# One-module WiFi timer switch and energy meter for DIN rail

**Who needs it, and why**
- Householders and small landlords want to time one load, such as a water heater or pump, and see what it uses.
- Electricians want to fit it in an existing distribution board with one free module.

**What it must do**
- Run from 100 to 240 V AC and switch 16 A resistive in the live line.
- Keep its on or off state through a power cut. Own use under 2 W.
- Read volts, amps, watts and energy within 2 %, over 2.4 GHz radio, with a plastic board door shut.
- Offer on/off by hand at the front, a visible state, and an input for an outside push button.

**What it must fit**
- Hat rail to EN 60715, 35 x 7.5 mm, lips 1 mm thick, perhaps screwed to a flat plate.
- DIN 43880: at most 18 mm wide, with a nose 45 mm high for a 46 mm window.
- The board's cover lies 45 mm in front of the rail's face, the door 70 mm.
- At most 105 mm high, release included, and 100 g. Wired boards are shipped in any position.
- Six copper wires of 1 to 2.5 mm²: supply at the top, load and button at the bottom. Installers use torque screwdrivers set to 0.4 N m.
- On by hand; off with a screwdriver, at 20 N or less.
- The front takes a 100 N upward push.

**Safety and surroundings**
- A 12 mm test finger reaches nothing live.
- 3 mm between live and neutral in the load path; 5 mm from bare live metal to the outside along any seam.
- Plastics V-0; those holding live terminals pass the 125 °C ball test.
- -10 to +50 °C, indoors. A 16 A breaker upstream clears faults up to 1 kA.

**Making**
- 100,000 a year, by a maker of moulded wiring devices.
- Final assembly is by hand: the case must close without tools.

## Design

## What 18 mm leaves

Width decides most of this design. A 16 A relay is about 11 mm thick, its board 1.6 mm, and the pins stand 1.2 mm out behind. That makes 13.8 mm. With side walls of 1.0 to 1.6 mm, the case is about 15 mm wide inside at the relay, so only one such stack fits, with some 0.6 mm on each side.

Three 6.4 mm terminals abreast would need 19.2 mm. Six terminals therefore stand in pairs: one at the top and two at the bottom, on steps. The fourth step gets a blank cover, and the main board reaches into it.

The main load cases are:
- 16 A continuously.
- 0.4 N m on each terminal screw. With a torque factor of 0.15, 0.4 / (0.15 x 0.0025) gives about 1,070 N of clamping force.
- 100 N up on the front. At 60 mm from the rail's face this is 6 N m, or about 170 N at the lower lip, 35 mm below the upper one.

## Main choices

| Question | Chosen | Alternative | Why it loses |
|---|---|---|---|
| Case | Deep channel with end covers and a front cap | Two half shells | The seam runs down the front. A 7 mm touch electrode at mains potential, beside it in a half 8 mm wide inside, can't stay 5 mm away |
| Main board | On edge along one side wall | Parallel to the front | The terminal steps are 20.8 mm apart in depth; such a board meets only one |
| Switch | Latching relay | Triac | About 1 V drop at 16 A is 16 W in a closed plastic case |
| | | Ordinary relay | It drops out in a power cut, and its coil heats while on |
| Terminal | Rising cage | Screw pressing on the wire | The turning tip cuts strands |

The supply has no isolating transformer, so every electronic part counts as mains. A moving key would open a gap to them, so the finger is sensed through 1.5 mm of solid cap.

## Case and seams

The body is a channel 56 mm deep inside. At 0.5 degree, draft thickens each side by 0.5 mm toward the back. The covers have skirts behind the side seams, and the cap has a sleeve behind the nose's seams, so a leak path has to turn corners.

Long thin sides would spread. Keys 0.7 mm high on the body enter grooves in the covers, which tie the sides together. Lips 2.2 mm high stop the covers from tipping out, and the next piece forward holds down each cover's ledge. The cap closes the stack with four barbs, each reaching 0.8 mm into a side slot.

## Terminals

The screw's tip bears on a fixed brass tongue, and turning it draws the cage forward by up to 2.8 mm. The wire is squeezed between cage floor and tongue, so the plastic carries no clamping force. Full travel takes 2.8 / 0.45 = 6.2 turns. An apron on the cage shuts the wire funnel when the cage is raised, so a wire can't go in behind it.

The tongues are 1.5 mm thick. Their narrowest section, in the short one, is about 2.7 mm wide: 4.0 mm², or 4 A/mm² at 16 A. The two tongues of a pair pass each other at 3.6 mm: each can lean 0.3 mm in its window, so a gap of 3.0 mm could shrink to 2.4 mm.

## Rail grip

Two fixed hooks reach 1.7 mm behind the upper lip. Below, a polyamide latch slides 2.8 mm against a steel spring. Its 45 degree throat bears on the lip's edge and takes up play, with 1.4 mm of catch behind a 1 mm lip. The faces behind both lips slope only 12 degrees, so friction takes up most of the force with which a pull would open the latch.

The spring is 13 mm long free and 11 mm fitted. Ten coils of 0.45 mm wire give about 2.4 N/mm: 5 N at rest and 12 N at full stroke. At the 100 g limit the unit weighs 1 N, so it stays seated in a board shipped upside down.

A pawl keeps the latch in. It bends 0.9 mm once as it passes its post: 1.5 x 1.2 x 0.9 / 8² = 2.5 % strain, to be tested in the latch's polyamide.

## Metering, control and radio

A manganin shunt of 0.9 milliohm drops 14 mV and loses 16² x 0.0009 = 0.23 W. The relay's 360 ohm coil takes 33 mA at 12 V, in short pulses only. The front board carries radio, touch chip, lamps, meter chip and relay driver. The main board falls back behind the antenna. A light guide brings the light to the window from lamps 3.9 mm further in, away from the seam.

## Pieces

| Piece | Material | Process and what it asks |
|---|---|---|
| Body, cap, blank cover | PC-ABS V0 | Injection moulding: even walls, draft, slides for slots and grooves |
| 3 terminal covers | PC V0, for the ball test | Injection moulding: pockets open to the rear, slides for funnels and tongue windows |
| Light guide | Clear PC V0 | Injection moulding: polished halves parted on the middle plane |
| Rail latch | Polyamide 66 V0 | Injection moulding: slits round the pawl |
| Latch spring, touch spring | Spring steel | Coiling; the touch spring tinned |
| 6 terminal screws | 23MnB4 | Cold heading, thread rolling, hardening, zinc: a neck under the head |
| 6 cages | DC01 steel | Stamping and folding, tapping, case-hardening, zinc: bend radius at least half the thickness |
| 3 short, 3 long tongues | Brass C260 | Blanking, tinning: rounded corners |
| Shunt | Manganin | Blanking, left bare, as plating would change its resistance |
| Main and front board | FR4, 1.6 and 1.2 mm | Etching, routing, soldering |

The relay, the six-way pin header and the boards' components are bought. The relay comes with two 50 mm coil leads, the only wires in the case.

## Assembly

1. Put the spring in the latch and push it into the body until the pawl passes its post.
2. Start each screw in its cage and drop the pairs into the covers from behind.
3. Solder tongues, shunt, relay and header into the main board. The pins' corners bite into their slots and stand square.
4. Solder on the front board, coil leads and touch spring. Glue the leads down beside the 12 V capacitor.
5. Slide three covers over the tongues, then the whole unit into the body. Add the blank.
6. Press the light guide into the cap and snap the cap on.
7. Calibrate and test.

## Check against the brief

- **Supply of 100 to 240 V, 16 A switching:** to be tested; the relay is rated 16 A at 250 V.
- **State kept through a power cut:** met, by the relay's magnet.
- **Own use under 2 W:** to be tested; estimate 1 W.
- **Readings within 2 %, radio with the door shut:** to be tested.
- **Hand control, visible state, button input:** provided; touch sensing to be tested.
- **Rail:** met. The recess is 35.4 mm, and the case reaches 5.5 mm behind the rail's face, 2 mm clear of a plate. Shocks in transit: to be tested.
- **Width:** met only as drawn, at 18.0 mm with nothing to spare, so the moulds must be held to the minus side and closed cases measured.
- **Nose, cover, door:** met at 45 mm high; the steps end 44 mm and the front 60 mm before the rail's face.
- **Height and mass:** met at 92.4 mm with the release loop, 95.2 mm with it pulled, and 69 g.
- **Wires:** met; a stranded 2.5 mm² wire is about 2.2 mm thick, and the cage opens 2.8 mm and closes fully. The 0.4 N m is to be tested on the cage floor.
- **Fitting by hand, release at 20 N or less:** to be tested; the spring takes 12 N at full stroke, and friction comes on top.
- **100 N on the front:** to be tested. Cap and body are stressed above what I would allow for a lasting load, and at 170 N the latch needs friction to stay shut: 170 x tan 12° = 36 N opens it against some 6 N of spring. Any section that yields or cracks in the test must be thickened, and the catch must slope less if it slips.
- **Test finger:** to be tested; the wire mouths are 5.6 mm wide and soon narrow to 5 mm, which stops all but the finger's tip.
- **3 mm live to neutral:** to be tested on soldered boards; 3.6 mm between tongues as drawn. If both lean 0.3 mm toward each other in their windows, 3.6 - 0.6 = 3.0 mm is left, with nothing to spare. Plastic walls part the cages.
- **5 mm to the outside:** to be tested; estimate 5.3 mm, from the apron of an open cage. Wider barb slots come nearer to the edge of the cap's sleeve, so the way from the boards out through them must be checked too.
- **V-0 and ball test:** V-0 is met by choice of grade. The rail latch is of a V-0 polyamide 66, as acetal burns; the pawl's 2.5 % strain and the grip at 170 N are to be tested in it. Ball test to be confirmed on mouldings.
- **-10 to +50 °C:** to be tested at 16 A; estimated loss 3 W.
- **1 kA fault behind the breaker:** to be tested.
- **Volume and closing without tools:** 100,000 a year isn't shown; it takes 300,000 terminal covers and 600,000 clamps, so mould cavities and assembly time must be worked out. The covers slide in and the cap snaps on; the push this takes by hand is to be tested, with the wider barbs too.

Three weak spots I don't accept:
- The cap hangs on four small barbs, unproven against a side load, and it covers mains parts. Barbs and slots must be wider, by an amount to be worked out and tested; the cap will then snap on harder.
- The surge varistor has no thermal cut-off, so an aged one can start a fire. It must be a type with a built-in thermal fuse, for which room has to be found on the board.
- A screw can be forced back past its stop, as its live head then bears on only 1.3 mm of cover. The torque this skin withstands must be worked out, and the skin thickened if 0.4 N m breaks it.

The trade-offs I accept:
- The clamp faces are plain.
- Only 1.1 mm of the release loop is open straight from the front.

The model that follows has neither the wider barbs nor the fused varistor yet, and its screw stop is unproven. All three hold up its release. The barbs' width and the covers' skin over the screws must be settled, and the latch tested in its polyamide, before the moulds are cut.

design.py (build123d, millimetres) builds the pieces and their assembly, and ends with product, the parts list, where each made piece names the folder of its shop programs. Its other words: bodies: what moves as one, the first standing still; joins: how the copies of a body hold; joints: a tree, each at 0 in the pose drawn; after: joints that move first; stops: copies that meet at the end of a range; couples: gears, screws, belts and cables; springs: their two ends; order: each copy with the way it comes from, and how far; show: about six seconds of the product at work; stands: false if it is held, hung or bolted down; mounted: what a wall, door or bench holds; along: threaded on before the wire is fixed; limbs: a latch, tab or flap that bends as part of its piece; yearly: how many are made in a year; spec: the ratings, loads, sizes and flows of such a product; tools: tool points with their payload; harnesses: wires and cables with their ends, holds and runs, cut to length.

FILE: design.py
"""One-module DIN rail WiFi timer switch and energy meter, 100 to 240 V, 16 A."""
from math import copysign, radians, tan

from build123d import *

# The case is drawn about the middle of the rail (z = 0), its back at y = 0 and its front toward -y.

VOLTS, AMPS = 240, 16                           # the top of the supply's range; the contact is rated 250 V

# Case
WIDTH, HEIGHT, DEPTH, NOSE = 18, 90, 65.5, 45
DRAFT, PLAY, RUN_PLAY = 0.5, 0.1, 0.2
SLOPE = tan(radians(DRAFT))
WALL, SIDE_WALL = 1.5, 1                        # the sides thicken toward the back with the core's draft
STEP_H, STEP_D = (HEIGHT - NOSE) / 4, 20.8      # one terminal step
LIP_AT, LIP_D = 8.2, 2.2                        # the lip on each step that keeps its cover from tipping out
SLOT_Y, SLOT_Z, SLOT_L, SLOT_W = -55.3, 21, 6.2, 1.2
KEY_X, KEY_H, KEY_L = 8.25, 0.7, 13             # keys along the steps, by which the covers keep the sides from spreading
INSIDE_R = WALL / 2                             # where two walls meet
LEAD = 0.3                                      # chamfer of edges that must find their way in assembly

# Foot for the 35 x 7.5 hat rail of EN 60715
RECESS, FLOOR, RAIL_SLOT = 35.4, -5.5, 1.1
FOOT_W, HOOK_REACH, HOOK_LAND, HOOK_ROOT = 3.3, 1.7, 0.8, 3.5
JAW_LAND, JAW_RELIEF, HEEL = 1.3, 1.5, 2.5              # room to tilt it 10 degrees on a rail that is screwed to a plate
WEDGE = tan(radians(12))                                # slope of the faces behind the rail's lips
GROOVE_IN, GROOVE_OUT, GROOVE_H = 5.2, 7, 2.8           # guides of the latch
POST_W, POST_L, POST_H = 2.8, 2, 2.9                    # spring post
STOP_IN, STOP_OUT = 3, 4.8                              # end stops on both sides of the latch's loop

BACK = FLOOR - WALL                             # inner face of the back wall
REAR_FACE, FRONT_FACE = BACK - STEP_D, BACK - 2 * STEP_D
REAR_Z, FRONT_Z = NOSE / 2 + STEP_H, NOSE / 2
CAP_IN = WALL - DEPTH                           # inner face of the cap
SEAM = CAP_IN + 0.8                             # where its rim meets the body
MOUTH_X = WIDTH / 2 - SIDE_WALL                         # inner face of the sides at the seam,
NOSE_X = MOUTH_X - (FRONT_FACE - SEAM) * SLOPE          # where the cap's sleeve ends and they step in,
ROOT_X = MOUTH_X - PLAY - (BACK - SEAM) * SLOPE         # and at the back wall

# Terminal cover: y from its face backward, z outward from the step's inner seam
POLE_PITCH, SCREW_Z, DRIVER_D = 8, 4.1, 4.1
SCALLOP_W, LAND_H, RAMP_FROM, RAMP_TO, EDGE_R = 5.4, 0.9, 6.7, 9.3, 0.4
MOUTH_W, MOUTH_FROM, MOUTH_TO = 5.6, 4.2, 15.6
SKIN, LEDGE, WINDOW_W = 1.2, 2.3, 3.6
CORING_X, CORING_W = 3.4, 5
KNEE_Z, KNEE_W, KNEE_FROM, KNEE_TO = STEP_H - 1.5, 5, 9.8, 15    # the funnel narrows early and keeps a finger off the cage
SKIRT_X = 6.1                                   # skirts behind the side seams: 5.5 mm from live metal to the outside
POLES_X, LEDGE_X = (-POLE_PITCH / 2, POLE_PITCH / 2), ROOT_X - PLAY

# Screw clamp for 1 to 2.5 mm2 wire, tightened to 0.4 N m (IEC 60999)
THREAD, PITCH, SHANK_L, NECK_L = 2.5, 0.45, 6, 0.5
NECK_D = THREAD - 0.65 * PITCH
HEAD_D, HEAD_H, HEAD_R, HEAD_Y = 5, 2, 0.5, 1.6
CROSS_L, CROSS_W, CROSS_DEEP, SLOT_DEEP = 3, 0.7, 1.5, 0.8      # for a size 1 cross driver (ISO 4757) or a 0.6 x 3.5 blade
CONE_TOP, CONE_FOOT = 2.2, 1.3
CAGE_W, CAGE_L, CAGE_T, CAGE_R, CAGE_LAP, CAGE_GAP, CAGE_PLAY = 6.4, 5, 1.25, 0.65, 1.75, 0.2, 0.15
OPENING, APRON_W, APRON_L = 2.8, 2.4, 3.3
TONGUE_W, TONGUE_T, TONGUE_R = 3, 1.5, 0.6
PIN_W, PIN_OUT, SHOULDER, SHORT_PIN, LONG_PIN, AIR_GAP = 3, 1.2, 0.7, -5.5, -13.5, 3.6     # 3 is left when both tongues lean 0.3
TIP_Y = HEAD_Y + HEAD_H + SHANK_L
TONGUE_Y, TONGUE_BACK = TIP_Y + TONGUE_T / 2, TIP_Y + TONGUE_T
POCKET_W, POCKET_L = CAGE_W + 2 * CAGE_PLAY, CAGE_L + 2 * CAGE_PLAY
POCKET_END = SCREW_Z + POCKET_L / 2

# Boards and what stands on them
MAIN_T, MAIN_TOP, MAIN_INSET, BOARD_R = 1.6, -4.1, 2.5, 1
ANTENNA_Z = 11                                  # above it the main board falls back from the antenna
GUIDE_H, GUIDE_L, GUIDE_PLAY, GUIDE_LEAD, BOARD_GAP = 2, 56, 0.15, 0.6, 0.3
PIN_SLOT = (3.7, 1.8)                           # a flat pin's corners bite into its round ends, and it stands square for soldering
PANEL_W, PANEL_H, PANEL_T, PANEL_GAP = 14.6, 40, 1.2, 4
PANEL_END_W, PANEL_MID_H = 13.2, 32             # its ends are as wide as the radio module
PANEL_FACE = CAP_IN + PANEL_GAP
PANEL_BACK = PANEL_FACE + PANEL_T
HEADER_PINS, HEADER_PITCH, HEADER_PIN, HEADER_HOLE = 6, 2, 0.5, 0.8
HEADER_Z, HEADER_SETBACK, HEADER_TAIL = -3.4, 3.5, 2.6
HEADER_X = MAIN_TOP + HEADER_PITCH / 2
HEADER_ROW = [HEADER_Z + (k - (HEADER_PINS - 1) / 2) * HEADER_PITCH for k in range(HEADER_PINS)]
TOUCH_X, TOUCH_Z, TOUCH_D, TOUCH_WIRE = -2.1, -13.9, 7, 0.4
SHUNT_Y, SHUNT_SPAN, SHUNT_W, SHUNT_RISE = 10.7, 8, 3, 0.7       # 0.9 milliohm
RELAY_W, RELAY_L, RELAY_H, RELAY_Z, RELAY_Y = 16, 22, 11, 3, 26.3
BLADE_SPAN, BLADE_BACK = 12, 8.85               # the relay's two load blades, behind its middle

# The relay's coil leads, the only wires in the case
COIL_VOLTS, COIL_OHMS, COIL_WIRE, PAIR_D = 12, 360, "AWG26", 2
COIL_X, COIL_Z, COIL_PITCH = 4.6, -1.2, 2       # where they leave the relay and enter the front board
COIL_HOLE = 0.8                                 # passes the tinned core and stops the insulation
BEAD_Y, BEAD_Z = -52, -13.5                     # a bead of silicone holds them on the main board, beside the 12 V capacitor
REAR_RUN, FRONT_RUN = 23, 20                    # free lengths behind the bead and before it, with slack to thread and solder them

# Cap and light guide
CAP_R, FLANGE_X, FLANGE_T, BARB_H, BARB_LAND = 0.6, MOUTH_X - PLAY / 2, 1.7, 0.75, 2.5
SLEEVE_X = PANEL_END_W / 2 + PLAY - PANEL_GAP * SLOPE   # inner face of the sleeve at its root
PRY_Y, PRY_L, PRY_W, PRY_DEEP = -54.5, 3, 1.1, 0.4
LAMP_X, LAMP_Z, LAMP_W, LAMP_H = 6.8, -17.5, 1.4, 2.1
SEAT_T, SEAT_H = 1.3, 1
LED_X, LED_H, LIGHT_W, LIGHT_GRIP = 2.9, 0.9, 1.8, 0.04

# Rail latch
TAB_W, TAB_END_W, TAB_T, TAB_OUT, TAB_R = 10.2, 8, 2.1, 2.4, 1.5
LOOP_W, LOOP_H, LOOP_BAR = 5.8, 3, 1.3
STROKE, CATCH_REACH, CATCH_L, CATCH_RAMP = 2.8, 2.4, 3.4, 2.5
CATCH_SLOT, CATCH_BITE = 1.3, 1.4                                           # room for the rail's lip at the tip, and the wedge's length
SPRING_D, SPRING_WIRE, SPRING_L, SPRING_ROOM = 3, 0.45, 11, 3.6
PAWL_W, PAWL_T, PAWL_L, PAWL_BITE, SLIT = 2.2, 1.2, 8, 0.9, 1
LATCH_BACK = -0.2
ROOF_Y, RUNNER_Y, RUNNER_END = LATCH_BACK - TAB_T, FLOOR + GROOVE_H - RUN_PLAY, WALL + STROKE - HEIGHT / 2
CATCH_TIP = CATCH_REACH - RECESS / 2
SPRING_TOP = CATCH_TIP - CATCH_L - WALL
POST_TOP = SPRING_TOP - SPRING_L
PAWL_Y, PAWL_ROOT = ROOF_Y + PAWL_T / 2, POST_TOP - POST_L - PAWL_L + PLAY
SPRING_Y = FLOOR + SPRING_D / 2 + PLAY
LIFT = HEIGHT / 2 + TAB_OUT


def box(x, y, z, mode=Mode.ADD):
    """A block between two values of each coordinate."""
    with Locations((sum(x) / 2, sum(y) / 2, sum(z) / 2)):
        Box(*(abs(b - a) for a, b in (x, y, z)), mode=mode)


def across(y):
    """A sketch plane (x, z) at this depth, facing the front."""
    return Plane.XZ.offset(-y)


def make_body():
    steps = (BACK, REAR_Z), (REAR_FACE, FRONT_Z)
    stairs = [corner for seat, inner in steps for corner in
              ((seat - LIP_D, inner + STEP_H), (seat - LIP_D, inner + LIP_AT), (seat, inner + LIP_AT), (seat, inner))] + [(SEAM, FRONT_Z)]
    jaw, tip, hook = RECESS / 2, RECESS / 2 - HOOK_REACH, FLOOR + RAIL_SLOT + HOOK_REACH * WEDGE
    foot = [(0, -HEIGHT / 2), (0, -jaw - JAW_RELIEF), (FLOOR + JAW_LAND, -jaw), (FLOOR, -jaw), (FLOOR, jaw), (FLOOR + RAIL_SLOT, jaw),
            (hook, tip), (hook + HOOK_LAND, tip), (0, jaw), (0, jaw + HOOK_ROOT), (-HEEL, HEIGHT / 2)]
    with BuildPart() as body:
        with BuildSketch(Plane.YZ) as side:
            Polygon(*stairs, *[(y, -z) for y, z in reversed(stairs)], *foot, align=None)
            fillet([v for v in side.vertices() if v.X > FLOOR and abs(v.Y) > REAR_Z], 1)
            with Locations((SLOT_Y, SLOT_Z), (SLOT_Y, -SLOT_Z)):
                Rectangle(SLOT_L, SLOT_W, mode=Mode.SUBTRACT)
        extrude(amount=WIDTH / 2, both=True)
        fillet(body.edges().filter_by(Axis.Y).group_by(SortBy.LENGTH)[-1], EDGE_R)      # the nose's long edges
        for seat, inner in steps:                                                       # keys
            with BuildSketch(Plane.XY.offset(inner), Plane.XY.offset(-inner)):
                half = [(KEY_X, seat), (KEY_X, seat - KEY_L + 3 * LEAD), (KEY_X - LEAD, seat - KEY_L)]
                Polygon(*[(-x, y) for x, y in half], *reversed(half), align=None)
            extrude(amount=KEY_H, both=True)
        # The inside, its corners round up to the covers' skirts, and the hollow between the two feet
        foot_x = WIDTH / 2 - FOOT_W
        half = [(MOUTH_X, SEAM), (NOSE_X, FRONT_FACE), (NOSE_X - PLAY, FRONT_FACE + 1), (ROOT_X, BACK)]
        inside = [*half, *[(-x, y) for x, y in reversed(half)]]
        with BuildSketch() as room:
            Polygon(*inside, align=None)
            fillet(room.vertices().group_by(Axis.Y)[-1], INSIDE_R)
            with Locations((0, FLOOR / 2)):
                Trapezoid(2 * foot_x - 4 * FLOOR * SLOPE, -FLOOR, 90 - 2 * DRAFT, rotation=180)
        extrude(amount=HEIGHT, both=True, mode=Mode.SUBTRACT)
        with BuildSketch(Plane.XY.offset(HEIGHT / 2), Plane.XY.offset(-HEIGHT / 2)):
            Polygon(*inside, align=None)
        extrude(amount=STEP_H + LEDGE + LEAD, both=True, mode=Mode.SUBTRACT)
        # The upper feet are cored out behind their hooks
        with BuildSketch(across(FLOOR)):
            with Locations((0, jaw + HOOK_ROOT)):
                Rectangle(2 * ROOT_X, HEIGHT / 2, align=(Align.CENTER, Align.MIN))
        extrude(amount=FLOOR, taper=-2 * DRAFT, mode=Mode.SUBTRACT)
        # Grooves, spring post and end stops for the latch
        with BuildSketch(Plane.XY.offset(-jaw)):
            with Locations((0, FLOOR + GROOVE_H / 2)), GridLocations(GROOVE_IN + GROOVE_OUT, 0, 2, 1):
                Rectangle(GROOVE_OUT - GROOVE_IN, GROOVE_H)
        extrude(amount=jaw - HEIGHT / 2, taper=-DRAFT, mode=Mode.SUBTRACT)
        box((-POST_W / 2, POST_W / 2), (FLOOR, FLOOR + POST_H), (POST_TOP - POST_L, POST_TOP))
        for way in -1, 1:
            box((way * STOP_IN, way * STOP_OUT), (FLOOR, FLOOR + POST_H), (-HEIGHT / 2, WALL - HEIGHT / 2))
        # Guide for the main board's rear edge
        with BuildSketch():
            for face, way, thick in (MAIN_TOP + GUIDE_PLAY, 1, SKIN), (MAIN_TOP - MAIN_T - GUIDE_PLAY, -1, 2):
                rib = [(0, 0), (0, GUIDE_H - GUIDE_LEAD), (GUIDE_LEAD, GUIDE_H), (thick, GUIDE_H), (thick, 0)]
                Polygon(*[(face + way * x, BACK - y) for x, y in rib][::way], align=None)
        extrude(amount=GUIDE_L / 2, both=True)
        fillet(body.edges().sort_by_distance((-ROOT_X, BACK - GUIDE_H, 0))[0], INSIDE_R)
    return body.part


def cover_notches():
    """Room for the body's two lips."""
    with BuildPart() as notches:
        for side in -1, 1:
            box((side * LEDGE_X, side * WIDTH), (STEP_D - LIP_D - RUN_PLAY, STEP_D), (LIP_AT - PLAY, 2 * STEP_H))
    return notches.part


def cover_block():
    """The outside that the terminal covers and the blank share."""
    with BuildPart() as block:
        with BuildSketch(across(STEP_D)):
            with Locations((0, STEP_H / 2 + PLAY / 4)):
                Rectangle(WIDTH, STEP_H - PLAY / 2)
        extrude(amount=STEP_D + LAND_H, taper=DRAFT)
        with BuildSketch(Plane.YZ):
            Polygon((-LAND_H, RAMP_FROM), (0, RAMP_TO), (0, STEP_H), (-LAND_H, STEP_H), align=None)
        extrude(amount=WIDTH, both=True, mode=Mode.SUBTRACT)
        rim = [e for e in block.edges() if e.center().Y < PLAY and e.center().Z > 1 and abs(e.center().X) > ROOT_X]
        fillet(rim + [e for e in block.edges() if e.center().Z > STEP_H - 1 and e.center().Y < STEP_D - 1], EDGE_R)
        with BuildSketch(across(0)):                                    # scallops round the screws
            with Locations(*[(x, SCREW_Z + STEP_H / 2) for x in POLES_X]):
                SlotCenterToCenter(STEP_H, SCALLOP_W, rotation=90)
        extrude(amount=LAND_H, mode=Mode.SUBTRACT)
        add(cover_notches(), mode=Mode.SUBTRACT)
        box((-LEDGE_X, LEDGE_X), (0, SKIN), (-LEDGE, 1))                # ledge that the next piece forward holds down
        for side in -1, 1:                                              # skirts, and grooves for the body's keys
            box((side * SKIRT_X, side * LEDGE_X), (0, STEP_D), (-LEDGE, 1))
            box((side * LEDGE_X, side * (KEY_X + PLAY)), (STEP_D - KEY_L - LEAD, STEP_D), (0, KEY_H + PLAY), Mode.SUBTRACT)
    return block.part


def passage(x, sections):
    """A flat-sided passage along z through rectangles (z, width, first y, last y)."""
    with BuildPart() as room:
        with BuildSketch(Plane.YZ):
            Polygon(*[(last, z) for z, _, _, last in sections], *[(first, z) for z, _, first, _ in reversed(sections)], align=None)
        extrude(amount=WIDTH, both=True)
        with BuildSketch(Plane.XZ):
            Polygon(*[(x + w / 2, z) for z, w, _, _ in sections], *[(x - w / 2, z) for z, w, _, _ in reversed(sections)], align=None)
        extrude(amount=STEP_D, both=True, mode=Mode.INTERSECT)
    return room.part


def cover_funnel(x):
    """Leads the wire into the open cage."""
    return passage(x, [(POCKET_END, WINDOW_W, TONGUE_BACK - PLAY, TONGUE_BACK + OPENING + PLAY),
                       (KNEE_Z, KNEE_W, KNEE_FROM, KNEE_TO), (STEP_H, MOUTH_W, MOUTH_FROM, MOUTH_TO)])


def cover_window(x):
    """Lets the tongue in and carries it on its rear edge, then runs on to core out the wall under the funnel"""
    return passage(x, [(0, WINDOW_W + 2 * LEAD, SKIN, TONGUE_BACK + 1.5 * LEAD),
                       (1.5 * LEAD, WINDOW_W, SKIN + PLAY / 10, TONGUE_BACK + PLAY / 2),
                       (SCREW_Z, WINDOW_W - PLAY, SKIN + PLAY / 2, TONGUE_BACK),
                       (KNEE_Z - SKIN, WINDOW_W - 2 * PLAY, SKIN + PLAY, KNEE_FROM - SKIN),
                       (STEP_H - WALL, WINDOW_W - 3 * PLAY, SKIN + 1.5 * PLAY, MOUTH_FROM - 0.6)])


def cover_pocket(x):
    """Guides the cage and its apron, and is widened behind the funnel to keep the wall thin"""
    with BuildPart() as pocket:
        with BuildSketch(across(SKIN + PLAY)):
            with Locations((x, SCREW_Z)):
                Rectangle(POCKET_W, POCKET_L)
        extrude(amount=-STEP_D, taper=-DRAFT)
        with BuildSketch(across(TONGUE_BACK)):
            with Locations((x, POCKET_END)):
                Rectangle(APRON_W + 2 * RUN_PLAY, 2 * (CAGE_R + CAGE_T))
        extrude(amount=TONGUE_BACK - STEP_D, taper=-DRAFT)
        with BuildSketch(across(MOUTH_TO + SKIN)):
            with Locations((copysign(CORING_X, x), POCKET_END)):
                Rectangle(CORING_W, 2 * (STEP_H - WALL - POCKET_END))
        extrude(amount=-STEP_D / 4, taper=-2 * DRAFT)
    return pocket.part


def make_cover():
    with BuildPart() as cover:
        add(cover_block())
        for x in POLES_X:
            for hollow in cover_pocket, cover_funnel, cover_window:
                add(hollow(x), mode=Mode.SUBTRACT)
            with Locations(across(0) * Pos(x, SCREW_Z)):                # smaller than the screw's head, which stays captive
                Cylinder(DRIVER_D / 2, 2 * WALL, mode=Mode.SUBTRACT)
    return cover.part


def blank_hollow():
    """The blank is hollow from the back"""
    with BuildPart() as hollow:
        with BuildSketch(across(SKIN)):
            half = [(SKIRT_X, -LEDGE), (SKIRT_X, KEY_H + 1), (ROOT_X, KEY_H + 2), (ROOT_X, STEP_H - WALL - 2 * PLAY)]
            Polygon(*half, *[(-x, z) for x, z in reversed(half)], align=None)
        extrude(amount=-STEP_D, taper=-DRAFT)
        fillet([e for e in hollow.edges() if e.center().Y < STEP_D and e.center().Z > STEP_H / 3], INSIDE_R)
    return hollow.part


def make_blank():
    with BuildPart() as blank:
        add(cover_block())
        add(blank_hollow(), mode=Mode.SUBTRACT)
    return blank.part


def make_cap():
    """Drawn in its place on the body."""
    with BuildPart() as cap:
        with BuildSketch(across(SEAM)):
            Rectangle(WIDTH, NOSE)
        extrude(amount=SEAM + DEPTH)
        fillet(cap.edges() - cap.faces().sort_by(Axis.Y)[-1].edges(), CAP_R)
        # A sleeve closes the nose above and below, holds the covers down, and lies behind the seams and slots of the sides
        with BuildSketch(across(SEAM)):
            Rectangle(2 * FLANGE_X, NOSE)
        extrude(amount=SEAM - FRONT_FACE, taper=DRAFT)
        with BuildSketch(across(CAP_IN)):
            Rectangle(2 * SLEEVE_X, NOSE - 2 * FLANGE_T)
        extrude(amount=CAP_IN - FRONT_FACE, taper=-DRAFT, mode=Mode.SUBTRACT)
        fillet(cap.edges(Select.LAST).filter_by_position(Axis.Y, CAP_IN - PLAY, FRONT_FACE - 1), INSIDE_R)
        chamfer(cap.faces().sort_by(Axis.Y)[-1].inner_wires()[0].edges().filter_by(Axis.Z), LEAD)
        with BuildSketch(across(PANEL_FACE - PLAY)):                    # its sides end on the front board and keep it back
            Rectangle(WIDTH, PANEL_MID_H + 2 * LEAD)
        extrude(amount=PANEL_FACE - FRONT_FACE - 1, taper=-2 * DRAFT, mode=Mode.SUBTRACT)
        catch, root, tip = SLOT_Y - SLOT_L / 2 + RUN_PLAY, FLANGE_X - LEAD, MOUTH_X + BARB_H
        with BuildSketch(Plane.XY.offset(SLOT_Z - SLOT_W / 2 + PLAY)):  # barbs in the body's side slots, clear of their thin outer bars
            Polygon((root, catch), (tip, catch), (tip, catch + BARB_LAND), (root, catch + SLOT_L - RUN_PLAY), align=None)
            mirror(about=Plane.YZ)
        barbs = extrude(amount=SLOT_W - 2.5 * PLAY, mode=Mode.PRIVATE)
        add([barbs, barbs.mirror(Plane.XY)])
        with BuildSketch(across(PRY_Y)):                                # pry notches beside the barbs
            with GridLocations(2 * FLANGE_X, NOSE, 2, 2):
                Rectangle(2 * PRY_W, 2 * PRY_DEEP)
        extrude(amount=PRY_L / 2, both=True, mode=Mode.SUBTRACT)
        with BuildSketch(across(CAP_IN)):                               # spigot that centres the touch spring
            with Locations((TOUCH_X, TOUCH_Z)):
                Circle(TOUCH_D / 2 - TOUCH_WIRE - PLAY)
                Circle(TOUCH_D / 2 - TOUCH_WIRE - PLAY - SEAT_T, mode=Mode.SUBTRACT)
        extrude(amount=-SEAT_H, taper=10)
        with BuildSketch(across(CAP_IN)):                               # the light guide's way through the sleeve
            with Locations((LAMP_X, LAMP_Z)):
                Rectangle(2 * (FLANGE_X - LAMP_X), LAMP_H + 2 * RUN_PLAY)
        extrude(amount=CAP_IN - FRONT_FACE, taper=-DRAFT, mode=Mode.SUBTRACT)
        box((LAMP_X - LAMP_W / 2, LAMP_X + LAMP_W / 2), (-DEPTH, CAP_IN), (LAMP_Z - LAMP_H / 2, LAMP_Z + LAMP_H / 2), Mode.SUBTRACT)
    return cap.part


def make_light_guide():
    """Origin: the middle of the window on the cap's inner face. Two mirror faces bring the light over from lamps that stand
    well inside the case; its peg is pressed into the window, and a leg stands over the front board."""
    peg, lamp, half = LAMP_W / 2 + LIGHT_GRIP, LED_X - LAMP_X, LIGHT_W / 2
    front, entry, foot = PLAY - WALL, PANEL_GAP - LED_H, PANEL_GAP - RUN_PLAY
    with BuildPart() as guide:
        with BuildSketch() as outline:
            Polygon((-peg, 0), (-peg, front), (peg, front), (peg, LIGHT_W - 2 * peg), (-peg, LIGHT_W), (-peg, foot), (-peg - SKIN, foot),
                    (-peg - SKIN, LIGHT_W), (lamp + half, LIGHT_W), (lamp + half, entry), (lamp - half, entry), (lamp - half, LIGHT_W),
                    (lamp + half, 0), align=None)
            chamfer(outline.vertices().group_by(Axis.Y)[0], LEAD / 2)
        extrude(amount=LAMP_H / 2 + LIGHT_GRIP, both=True, taper=DRAFT)
    return guide.part


def make_latch():
    """Drawn in its place on the body, at rest. On a rail the wedge locks behind the lip, and the spring presses the throat on the lip's edge."""
    front, top = FLOOR + RUN_PLAY, CATCH_TIP - CATCH_L
    hump, pawl_tip, grip = SPRING_ROOM / 2 + WALL, POST_TOP - POST_L, FLOOR + CATCH_SLOT
    throat, knee = CATCH_SLOT - CATCH_BITE * WEDGE, CATCH_TIP - CATCH_BITE
    with BuildPart() as latch:
        for half, face in (GROOVE_OUT - RUN_PLAY, front), (hump, LATCH_BACK):                   # runners, and a hump over the spring
            with BuildSketch(across(RUNNER_Y)):
                with Locations((0, top)):
                    Rectangle(2 * half, top - RUNNER_END, align=(Align.CENTER, Align.MAX))
                    Rectangle(TAB_W, CATCH_L + 1, align=(Align.CENTER, Align.MIN))
            extrude(amount=RUNNER_Y - face, taper=DRAFT)
        with BuildSketch(Plane.YZ):                                                             # catch: throat, wedge, lead and ramp
            Polygon((FLOOR, knee - throat), (FLOOR + throat, knee), (grip - LEAD * WEDGE, CATCH_TIP - LEAD), (grip + LEAD, CATCH_TIP),
                    (grip + 2 * LEAD, CATCH_TIP), (LATCH_BACK, CATCH_TIP - CATCH_RAMP), (LATCH_BACK, 0), (FLOOR, 0), align=None)
        extrude(amount=WIDTH / 2, both=True, mode=Mode.SUBTRACT)
        with BuildSketch(across(ROOF_Y)) as tab:                                                # loop for a screwdriver
            half = [(hump - LEAD, RUNNER_END + LEAD), (TAB_W / 2, RUNNER_END - WALL), (TAB_W / 2, 0.5 - HEIGHT / 2), (TAB_END_W / 2, -LIFT)]
            Polygon(*[(-x, z) for x, z in half], *reversed(half), align=None)
            fillet(tab.vertices().group_by(Axis.Y)[0], TAB_R)
            with Locations((0, LOOP_BAR + LOOP_H / 2 - LIFT)):
                RectangleRounded(LOOP_W, LOOP_H, EDGE_R, mode=Mode.SUBTRACT)
        extrude(amount=-TAB_T, taper=DRAFT)
        with BuildSketch(across(ROOF_Y)):                                                       # room for the spring
            with Locations((0, SPRING_TOP)):
                Rectangle(SPRING_ROOM, SPRING_TOP - RUNNER_END, align=(Align.CENTER, Align.MAX))
        extrude(amount=ROOF_Y - front, taper=-DRAFT, mode=Mode.SUBTRACT)
        # The pawl rides over the spring post as the latch is pushed in, and then props against it as a strut
        bite, root = FLOOR + POST_H - PAWL_BITE, pawl_tip - PAWL_L
        with BuildSketch(across(ROOF_Y)):
            with Locations((0, root)):
                Rectangle(SPRING_ROOM, PAWL_L + SLIT, align=(Align.CENTER, Align.MIN))
        extrude(amount=-TAB_T, taper=-DRAFT, mode=Mode.SUBTRACT)
        with BuildSketch(Plane.YZ):
            Polygon((bite, pawl_tip), (ROOF_Y, root), (ROOF_Y, root - LEAD), (ROOF_Y + PAWL_T, root - LEAD), (ROOF_Y + PAWL_T, root),
                    (bite + PAWL_T, pawl_tip), align=None)
        extrude(amount=PAWL_W / 2, both=True)
    return latch.part


def make_spring(outer, wire, length):
    with BuildPart() as spring:
        with BuildSketch():
            Circle(outer / 2)
            Circle(outer / 2 - wire, mode=Mode.SUBTRACT)
        extrude(amount=length)
    return spring.part


def make_latch_spring():
    return make_spring(SPRING_D, SPRING_WIRE, SPRING_L)


def make_touch_spring():
    return make_spring(TOUCH_D, TOUCH_WIRE, PANEL_GAP)


def make_screw():
    """M2.5 with a cross and slot head, the tip on z = 0. The cross has a cone for the driver's core; its wings don't taper"""
    top = SHANK_L + HEAD_H
    with BuildPart() as screw:
        with BuildSketch(Plane.XZ) as half:
            Polygon((0, 0), (THREAD / 2, 0), (THREAD / 2, SHANK_L - NECK_L), (NECK_D / 2, SHANK_L - NECK_L), (NECK_D / 2, SHANK_L),
                    (HEAD_D / 2, SHANK_L), (HEAD_D / 2, top), (CONE_TOP / 2, top), (CONE_FOOT / 2, top - CROSS_DEEP), (0, top - CROSS_DEEP), align=None)
            fillet(half.vertices().group_by(Axis.X)[-1].sort_by(Axis.Y)[-1], HEAD_R)
        revolve()
        with BuildSketch(Plane.XY.offset(top)):
            Rectangle(CROSS_L, CROSS_W)
            Rectangle(CROSS_W, CROSS_L)
        extrude(amount=-CROSS_DEEP, mode=Mode.SUBTRACT)
        box((-HEAD_D, HEAD_D), (-CROSS_W / 2, CROSS_W / 2), (top - SLOT_DEEP, top), Mode.SUBTRACT)
    return screw.part


def cage_path():
    """The middle of the folded strip (x, z), from the inner flap round the floor to the outer flap."""
    side, inner = (CAGE_W - CAGE_T) / 2, CAGE_T / 2
    floor, outer = -TONGUE_T - OPENING - CAGE_T / 2, inner + CAGE_T + CAGE_GAP
    return [(CAGE_LAP, inner), (-side, inner), (-side, floor), (side, floor), (side, outer), (-side, outer)]


def make_cage():
    """A strip folded into a box, tapped through both flaps; the inner flap lies on z = 0. An apron on the floor shuts the funnel behind it."""
    floor, out = cage_path()[2][1], CAGE_L / 2 + CAGE_R + CAGE_T / 2
    with BuildPart() as cage:
        with BuildSketch(Plane.XZ):
            with BuildLine():
                FilletPolyline(*cage_path(), radius=CAGE_R + CAGE_T / 2)
            trace(line_width=CAGE_T)
        extrude(amount=CAGE_L / 2, both=True)
        with BuildSketch(Plane.YZ):
            with BuildLine():
                FilletPolyline((0, floor), (out, floor), (out, floor + CAGE_T / 2 - APRON_L), radius=CAGE_R + CAGE_T / 2)
            trace(line_width=CAGE_T)
        extrude(amount=APRON_W / 2, both=True)
        Cylinder(THREAD / 2, 3 * CAGE_T, align=(Align.CENTER, Align.CENTER, Align.MIN), mode=Mode.SUBTRACT)
    return cage.part


def tongue_outline(long):
    """Corners (x, y, radius) of a tongue: x as in the case, y outward from the step's inner seam."""
    pin, tip, toe = LONG_PIN if long else SHORT_PIN, SCREW_Z + CAGE_L / 2, MAIN_TOP - MAIN_T - PIN_OUT
    inner, outer, heel = (POLE_PITCH - TONGUE_W) / 2, (POLE_PITCH + TONGUE_W) / 2, pin - PIN_W / 2 - SHOULDER
    foot = [(MAIN_TOP, pin + PIN_W / 2, 0), (toe, pin + PIN_W / 2, TONGUE_R), (toe, pin - PIN_W / 2, TONGUE_R),
            (MAIN_TOP, pin - PIN_W / 2, 0), (MAIN_TOP, heel, 0)]
    if long:
        knee = pin + PIN_W / 2 + SHOULDER
        rest = [(outer, heel), (outer, tip), (inner, tip), (inner, knee)]
        return foot + [(x, y, TONGUE_R) for x, y in rest] + [(MAIN_TOP, knee, 0)]
    back, board_edge = inner - AIR_GAP, 2 * PLAY - MAIN_INSET
    rest = [(back, heel), (back, -0.3), (-inner, -0.3), (-inner, tip), (-outer, tip), (-outer, board_edge)]
    return foot + [(x, y, TONGUE_R if y != -0.3 else TONGUE_R / 2) for x, y in rest] + [(MAIN_TOP, board_edge, 0)]


def blanking(corners):
    """A flat piece of strip about z = 0."""
    with BuildPart() as piece:
        with BuildSketch() as flat:
            Polygon(*[c[:2] for c in corners], align=None)
            for x, y, radius in corners:
                if radius:
                    fillet(flat.vertices().sort_by_distance((x, y, 0))[0], radius)
        extrude(amount=TONGUE_T / 2, both=True)
    return piece.part


def make_short_tongue():
    return blanking(tongue_outline(long=False))


def make_long_tongue():
    return blanking(tongue_outline(long=True))


# Each terminal cover: the y of its face, the z of its inner seam, and whether its wires come from above (1) or below (-1)
COVERS = [(REAR_FACE, REAR_Z, 1), (REAR_FACE, -REAR_Z, -1), (FRONT_FACE, -FRONT_Z, -1)]
TERMINALS = ["N in", "L in", "N out", "L out", "C1", "C2"]
# On the main board x is the case's z, and y is the distance from the case's back
TONGUE_PINS = [(z + way * pin, -face - TONGUE_Y) for face, z, way in COVERS for pin in (SHORT_PIN, LONG_PIN)]
MAIN_HEADER = [(z, -PANEL_BACK - HEADER_SETBACK) for z in HEADER_ROW]
PANEL_HEADER = [(HEADER_X, z) for z in HEADER_ROW]
SHUNT_PINS = [(side * SHUNT_SPAN / 2, SHUNT_Y) for side in (-1, 1)]
BLADES = [(side * BLADE_SPAN / 2, -BLADE_BACK) for side in (-1, 1)]
RELAY_PINS = [(RELAY_Z + x, RELAY_Y + y) for x, y in BLADES]
COIL_PINS = [(COIL_X, COIL_Z + side * COIL_PITCH / 2) for side in (1, -1)]
COIL_LEADS = {"COIL_A": "red", "COIL_B": "blue"}        # from pin 1 on; plus on red closes the contact


def shunt_outline():
    """An arch on two pins; y = 0 is the main board's face."""
    inner, outer, toe = (SHUNT_SPAN - PIN_W) / 2, (SHUNT_SPAN + PIN_W) / 2, -MAIN_T - PIN_OUT
    half = [(inner, SHUNT_RISE, TONGUE_R), (inner, toe, TONGUE_R), (outer, toe, TONGUE_R), (outer, 0, 0),
            (outer + SHOULDER, 0, 0), (outer + SHOULDER, SHUNT_RISE + SHUNT_W, TONGUE_R)]
    return half + [(-x, y, radius) for x, y, radius in reversed(half)]


def make_shunt():
    return blanking(shunt_outline())


def main_board_face():
    """It reaches up into the blank cover, and is cut back behind the antenna."""
    rear, wing, blank, front = BOARD_GAP - BACK, -REAR_FACE - BOARD_GAP, -FRONT_FACE - SKIN - BOARD_GAP, -PANEL_BACK
    wide, nose = REAR_Z - MAIN_INSET, FRONT_Z - MAIN_INSET
    with BuildSketch() as outline:
        Polygon((-wide, rear), (wide, rear), (wide, blank), (nose, blank), (ANTENNA_Z, front), (-nose, front), (-nose, wing), (-wide, wing), align=None)
        fillet(outline.vertices(), BOARD_R)
    return outline.face()


def front_board_face():
    with BuildSketch() as outline:
        RectangleRounded(PANEL_END_W, PANEL_H, BOARD_R)
        half = [(PANEL_END_W / 2, PANEL_MID_H / 2), (PANEL_W / 2, PANEL_MID_H / 2 - BOARD_R)]
        half += [(x, -z) for x, z in reversed(half)]
        Polygon(*[(-x, z) for x, z in half], *reversed(half), align=None)
    return outline.face()


def make_main_board():
    outline = main_board_face()
    with BuildPart() as board:
        with BuildSketch():
            add(outline)
            with Locations(*TONGUE_PINS, *SHUNT_PINS, *RELAY_PINS):
                SlotOverall(*PIN_SLOT, mode=Mode.SUBTRACT)
            with Locations(*MAIN_HEADER):
                Circle(HEADER_HOLE / 2, mode=Mode.SUBTRACT)
        extrude(amount=MAIN_T)
    return board.part


def make_front_board():
    outline = front_board_face()
    with BuildPart() as board:
        with BuildSketch():
            add(outline)
            with Locations(*PANEL_HEADER):
                Circle(HEADER_HOLE / 2, mode=Mode.SUBTRACT)
            with Locations(*COIL_PINS):
                Circle(COIL_HOLE / 2, mode=Mode.SUBTRACT)
        extrude(amount=PANEL_T)
    return board.part


def make_header():
    """Right-angle pin header; origin: the middle of the pin row on the front board's back."""
    half, pin, length = HEADER_PITCH / 2, HEADER_PIN / 2, HEADER_PINS * HEADER_PITCH
    with BuildPart() as header:
        box((-half, half), (0, HEADER_PITCH), (-length / 2, length / 2))
        with Locations(*[(0, 0, z - HEADER_Z) for z in HEADER_ROW]):
            box((-pin, pin), (-HEADER_TAIL, HEADER_SETBACK + pin), (-pin, pin))
            box((-half - HEADER_TAIL, pin), (HEADER_SETBACK - pin, HEADER_SETBACK + pin), (-pin, pin))
    return header.part


def make_relay():
    """Latching relay with load blades, as in energy meters; origin: the middle of the face that lies on the main board."""
    with BuildPart() as relay:
        with BuildSketch():
            RectangleRounded(RELAY_W, RELAY_L, EDGE_R)
        extrude(amount=RELAY_H)
        with BuildSketch():
            with Locations(*BLADES):
                Rectangle(PIN_W, TONGUE_T)
        extrude(amount=-MAIN_T - PIN_OUT)
    return relay.part


# Each terminal's axis: its x, the y of its cover's face and its z in the product
POLES = [(x, face, LIFT + z + way * SCREW_Z) for face, z, way in COVERS for x in POLES_X]

if __name__ == "__main__":
    cover, screw, cage = make_cover(), make_screw(), make_cage()
    short_tongue, long_tongue = make_short_tongue(), make_long_tongue()
    case = Location((0, 0, LIFT))
    board = case * Plane((MAIN_TOP - MAIN_T, 0, 0), (0, 0, 1), (1, 0, 0)).location
    clamps = [Location((x, face + TIP_Y, z), (90, 0, 0 if z > LIFT else 180)) for x, face, z in POLES]
    tongues = [case * Location((0, face + TONGUE_Y, z), (90 * way, 0, 0)) for face, z, way in COVERS]
    assembly = Compound(children=[
        case * make_body(),  # Body-1
        case * make_cap(),  # Front cap-1
        *[case * Location((0, face, z), (0, 90 - 90 * way, 0)) * cover for face, z, way in COVERS],  # Terminal cover
        case * Location((0, FRONT_FACE, FRONT_Z)) * make_blank(),  # Blank cover-1
        *[place * Rot(0, 0, 45) * screw for place in clamps],  # Terminal screw
        *[place * cage for place in clamps],  # Cage
        *[place * short_tongue for place in tongues],  # Short tongue
        *[place * long_tongue for place in tongues],  # Long tongue
        board * make_main_board(),  # Main board-1
        board * Location((0, SHUNT_Y, MAIN_T), (90, 0, 0)) * make_shunt(),  # Shunt-1
        board * Location((RELAY_Z, RELAY_Y, MAIN_T)) * make_relay(),  # Relay-1
        case * across(PANEL_BACK).location * make_front_board(),  # Front board-1
        case * Location((HEADER_X, PANEL_BACK, HEADER_Z)) * make_header(),  # Pin header-1
        case * Location((TOUCH_X, PANEL_FACE, TOUCH_Z), (90, 0, 0)) * make_touch_spring(),  # Touch spring-1
        case * Location((LAMP_X, CAP_IN, LAMP_Z)) * make_light_guide(),  # Light guide-1
        case * make_latch(),  # Rail latch-1
        case * Location((0, SPRING_Y, POST_TOP)) * make_latch_spring(),  # Latch spring-1
    ])

WHITE = {"material": "PC-ABS V0", "finish": "#ece9e6 plastic"}
TONGUES = [f"{kind} tongue-{n}" for n in (1, 2, 3) for kind in ("Short", "Long")]
TURNS = 360 * OPENING / PITCH
CLAMPS = list(enumerate(TERMINALS, 1))

product = {
    "name": "DIN rail WiFi timer switch and energy meter",
    "yearly": 100000,
    "pieces": {
        "Body": {"folder": "body", **WHITE},
        "Front cap": {"folder": "front_cap", **WHITE},
        "Terminal cover": {"folder": "terminal_cover", **WHITE, "material": "PC V0"},
        "Blank cover": {"folder": "blank_cover", **WHITE},
        "Terminal screw": {"folder": "terminal_screw", "material": "bolt steel 23MnB4", "finish": "#5e5140 zinc",
                           "threads": [{"male": True, "d": THREAD, "pitch": PITCH, "from": [0, 0, 0], "to": [0, 0, SHANK_L - NECK_L]}]},
        "Cage": {"folder": "cage", "material": "steel DC01", "finish": "zinc steel",
                 "threads": [{"male": False, "d": THREAD, "pitch": PITCH, "from": [0, 0, 0], "to": [0, 0, 2 * CAGE_T + CAGE_GAP]}]},
        "Short tongue": {"folder": "short_tongue", "material": "brass C260", "finish": "tin"},
        "Long tongue": {"folder": "long_tongue", "material": "brass C260", "finish": "tin"},
        "Main board": {"folder": "main_board", "material": "FR4", "finish": "green plastic"},
        "Shunt": {"folder": "shunt", "material": "manganin copper alloy", "finish": "copper"},
        "Relay": {"bought": f"latching relay, contact 16 A 250 V, coil {COIL_VOLTS} V 0.4 W on two leads {COIL_WIRE}",
                  "material": "PBT-GF30 V0", "finish": "black plastic", "grams": 9},
        "Front board": {"folder": "front_board", "material": "FR4", "finish": "black plastic"},
        "Pin header": {"bought": "right-angle pin header 1 x 6, 2 mm pitch, 2 A", "material": "brass", "finish": "black plastic", "grams": 0.2},
        "Touch spring": {"folder": "touch_spring", "material": "spring steel", "finish": "tin"},
        "Light guide": {"folder": "light_guide", "material": "PC V0", "finish": "clear"},
        "Rail latch": {"folder": "rail_latch", "material": "nylon PA66 V0", "finish": "black plastic"},
        "Latch spring": {"folder": "latch_spring", "material": "spring steel", "finish": "blackened steel"},
    },
    "bodies": {"case": ["Body-1"], "latch": ["Rail latch-1"],
               **{f"{name} screw": [f"Terminal screw-{n}"] for n, name in CLAMPS},
               **{f"{name} cage": [f"Cage-{n}"] for n, name in CLAMPS}},
    # Covers and blank have no join: keys, lips and the cap shut them in
    "joins": [["Front cap-1", "Body-1", "snap"], ["Light guide-1", "Front cap-1", "press"],
              *[[metal, "Front board-1", "solder"] for metal in ("Pin header-1", "Touch spring-1")],
              *[[metal, "Main board-1", "solder"] for metal in (*TONGUES, "Shunt-1", "Relay-1", "Pin header-1")]],
    "joints": [
        {"name": "latch", "type": "slide", "on": "case", "moves": "latch", "at": [0, SPRING_Y, LIFT + POST_TOP], "axis": [0, 0, -1], "range": [0, STROKE]},
        # A screw also floats 0.3 along its axis, between the tongue and the cover
        *[{"name": f"{name} screw", "type": "hinge", "on": "case", "moves": f"{name} screw", "at": [x, face + TIP_Y, z], "axis": [0, 1, 0],
           "range": [0, TURNS]} for name, (x, face, z) in zip(TERMINALS, POLES)],
        *[{"name": f"{name} cage", "type": "slide", "on": "case", "moves": f"{name} cage", "at": [x, face + TIP_Y, z], "axis": [0, -1, 0],
           "range": [0, OPENING]} for name, (x, face, z) in zip(TERMINALS, POLES)]],
    "couples": [{"follows": f"{name} cage", "drive": f"{name} screw", "ratio": PITCH / 360, "between": [f"Cage-{n}", f"Terminal screw-{n}"]}
                for n, name in CLAMPS],
    "stops": [{"joint": "latch", "at": 0, "between": ["pawl", "Body-1"]}, {"joint": "latch", "at": STROKE, "between": ["Rail latch-1", "Body-1"]},
              *[{"joint": f"{name} cage", "at": at, "between": [f"Cage-{n}", TONGUES[n - 1]]} for n, name in CLAMPS for at in (0, OPENING)]],
    # The pawl bends only once, as it passes the post in assembly
    "limbs": [{"name": "pawl", "of": "Rail latch-1", "at": [0, PAWL_Y, LIFT + PAWL_ROOT], "axis": [-1, 0, 0], "range": [0, 8], "after": {"latch": STROKE / 2},
               "box": [[-SPRING_ROOM / 2 + SLIT / 2, FLOOR, PAWL_ROOT], [SPRING_ROOM / 2 - SLIT / 2, 0, PAWL_ROOT + PAWL_L + SLIT / 2]]}],
    "springs": [{"copy": "Latch spring-1", "from": ["case", [0, SPRING_Y, LIFT + POST_TOP]], "to": ["latch", [0, SPRING_Y, LIFT + SPRING_TOP]]}],
    # The leads come on the relay: 50 mm long, stranded and tinned, in PVC for 300 V and 105 C, because the 12 V supply is not isolated from the mains.
    # They are twisted, put through the front board from behind and soldered, then led round the 12 V capacitor, clear of the side wall,
    # the choke and the tongues, and glued down with neutral-cure silicone, UL 94 V-0. The wires in the six screw terminals are the installer's.
    "harnesses": [{
        "name": "Relay coil", "after": "Front board-1",
        "ends": {"coil": {"on": "Relay-1", "by": "lead", "at": [COIL_X, -RELAY_Y - RELAY_L / 2, LIFT + COIL_Z], "out": [0, -1, 0],
                          "row": [0, 0, -1], "pitch": COIL_PITCH},
                 "driver": {"board": "Front board-1", "ref": "J3", "out": [0, 1, 0]}},
        "holds": {"bead": {"by": "glue", "on": "Main board-1", "at": [MAIN_TOP + PAIR_D / 2, BEAD_Y, LIFT + BEAD_Z], "along": [0, -1, 0]}},
        "runs": [{"via": ["coil", REAR_RUN, "bead", FRONT_RUN, "driver"], "cover": "twisted"}],
        "wires": [[net, f"coil.{pin}", f"driver.{pin}", f"{COIL_WIRE} {colour}", round(COIL_VOLTS / COIL_OHMS, 3)]
                  for pin, (net, colour) in enumerate(COIL_LEADS.items(), 1)]}],
    "order": [
        {"put": ["Body-1"]},
        {"group": "latch", "steps": [{"put": ["Rail latch-1"]}, {"put": ["Latch spring-1"], "from": [0, -1, 0], "travel": 6}]},
        {"put": ["@latch"], "path": [[0, 0, 24], [0, 8, 0]]},
        # Each screw is turned into its cage, not pushed
        *[{"group": f"clamp {n}", "steps": [{"put": [f"Cage-{n}"]}, {"put": [f"Terminal screw-{n}"], "from": [0, -1, 0], "travel": 5}]} for n, _ in CLAMPS],
        *[{"group": f"block {n}", "steps": [{"put": [f"Terminal cover-{n}"]},
                                            *[{"put": [f"@clamp {k}"], "from": [0, 1, 0], "travel": 22} for k in (2 * n - 1, 2 * n)]]} for n in (1, 2, 3)],
        {"group": "electronics", "steps": [
            {"put": ["Main board-1"]},
            {"put": [*TONGUES, "Shunt-1", "Relay-1", "Pin header-1"], "from": [1, 0, 0], "travel": 15},
            {"put": ["Front board-1"], "from": [0, -1, 0], "travel": 6},
            {"put": ["Touch spring-1"], "from": [0, -1, 0], "travel": 6},
            *[{"put": [f"@block {n}"], "from": [0, 0, COVERS[n - 1][2]], "travel": 25} for n in (3, 2, 1)]]},
        {"put": ["@electronics"], "from": [0, -1, 0], "travel": 62},
        {"put": ["Blank cover-1"], "from": [0, -1, 0], "travel": 38},
        {"group": "cap", "steps": [{"put": ["Front cap-1"]}, {"put": ["Light guide-1"], "from": [0, 1, 0], "travel": 20}]},
        {"put": ["@cap"], "from": [0, -1, 0], "travel": 18}],
    "show": [{"move": {"latch": STROKE}, "seconds": 0.8}, {"move": {"latch": 0}, "seconds": 0.4},
             {"move": {f"{name} screw": TURNS / 2 for name in TERMINALS}, "seconds": 3}, {"light": True, "seconds": 2}],
    "stands": False, "mounted": ["Body-1"],
    "spec": {"mates": [["Body-1", "DIN foot", [0, FLOOR, LIFT], [0, -1, 0]]],
             # It comes off by swinging its lower end forward and lifting it off the hook
             "swap": {"pull": [0, -1, 0], "grip": "Front cap-1", "release": "latch", "live": False, "tools": True},
             "work": [{"drive": "L in screw", "by": "hand", "out": "L in cage", "travel": OPENING}],
             "loads": [{"joint": "L in screw", "newton_metres": 0.4}, {"joint": "latch", "newtons": 60},
                       {"on": "Front cap-1", "newtons": 100, "way": [0, 0, 1]}],
             # It breaks no short circuit itself: the 1 kA is cleared by a 16 A breaker upstream
             "volts": VOLTS, "amps": AMPS, "hz": 50, "ka": 1, "watts_lost": 3, "ip": 20, "grams": 69,
             "size": [WIDTH, DEPTH, HEIGHT + TAB_OUT]},
}
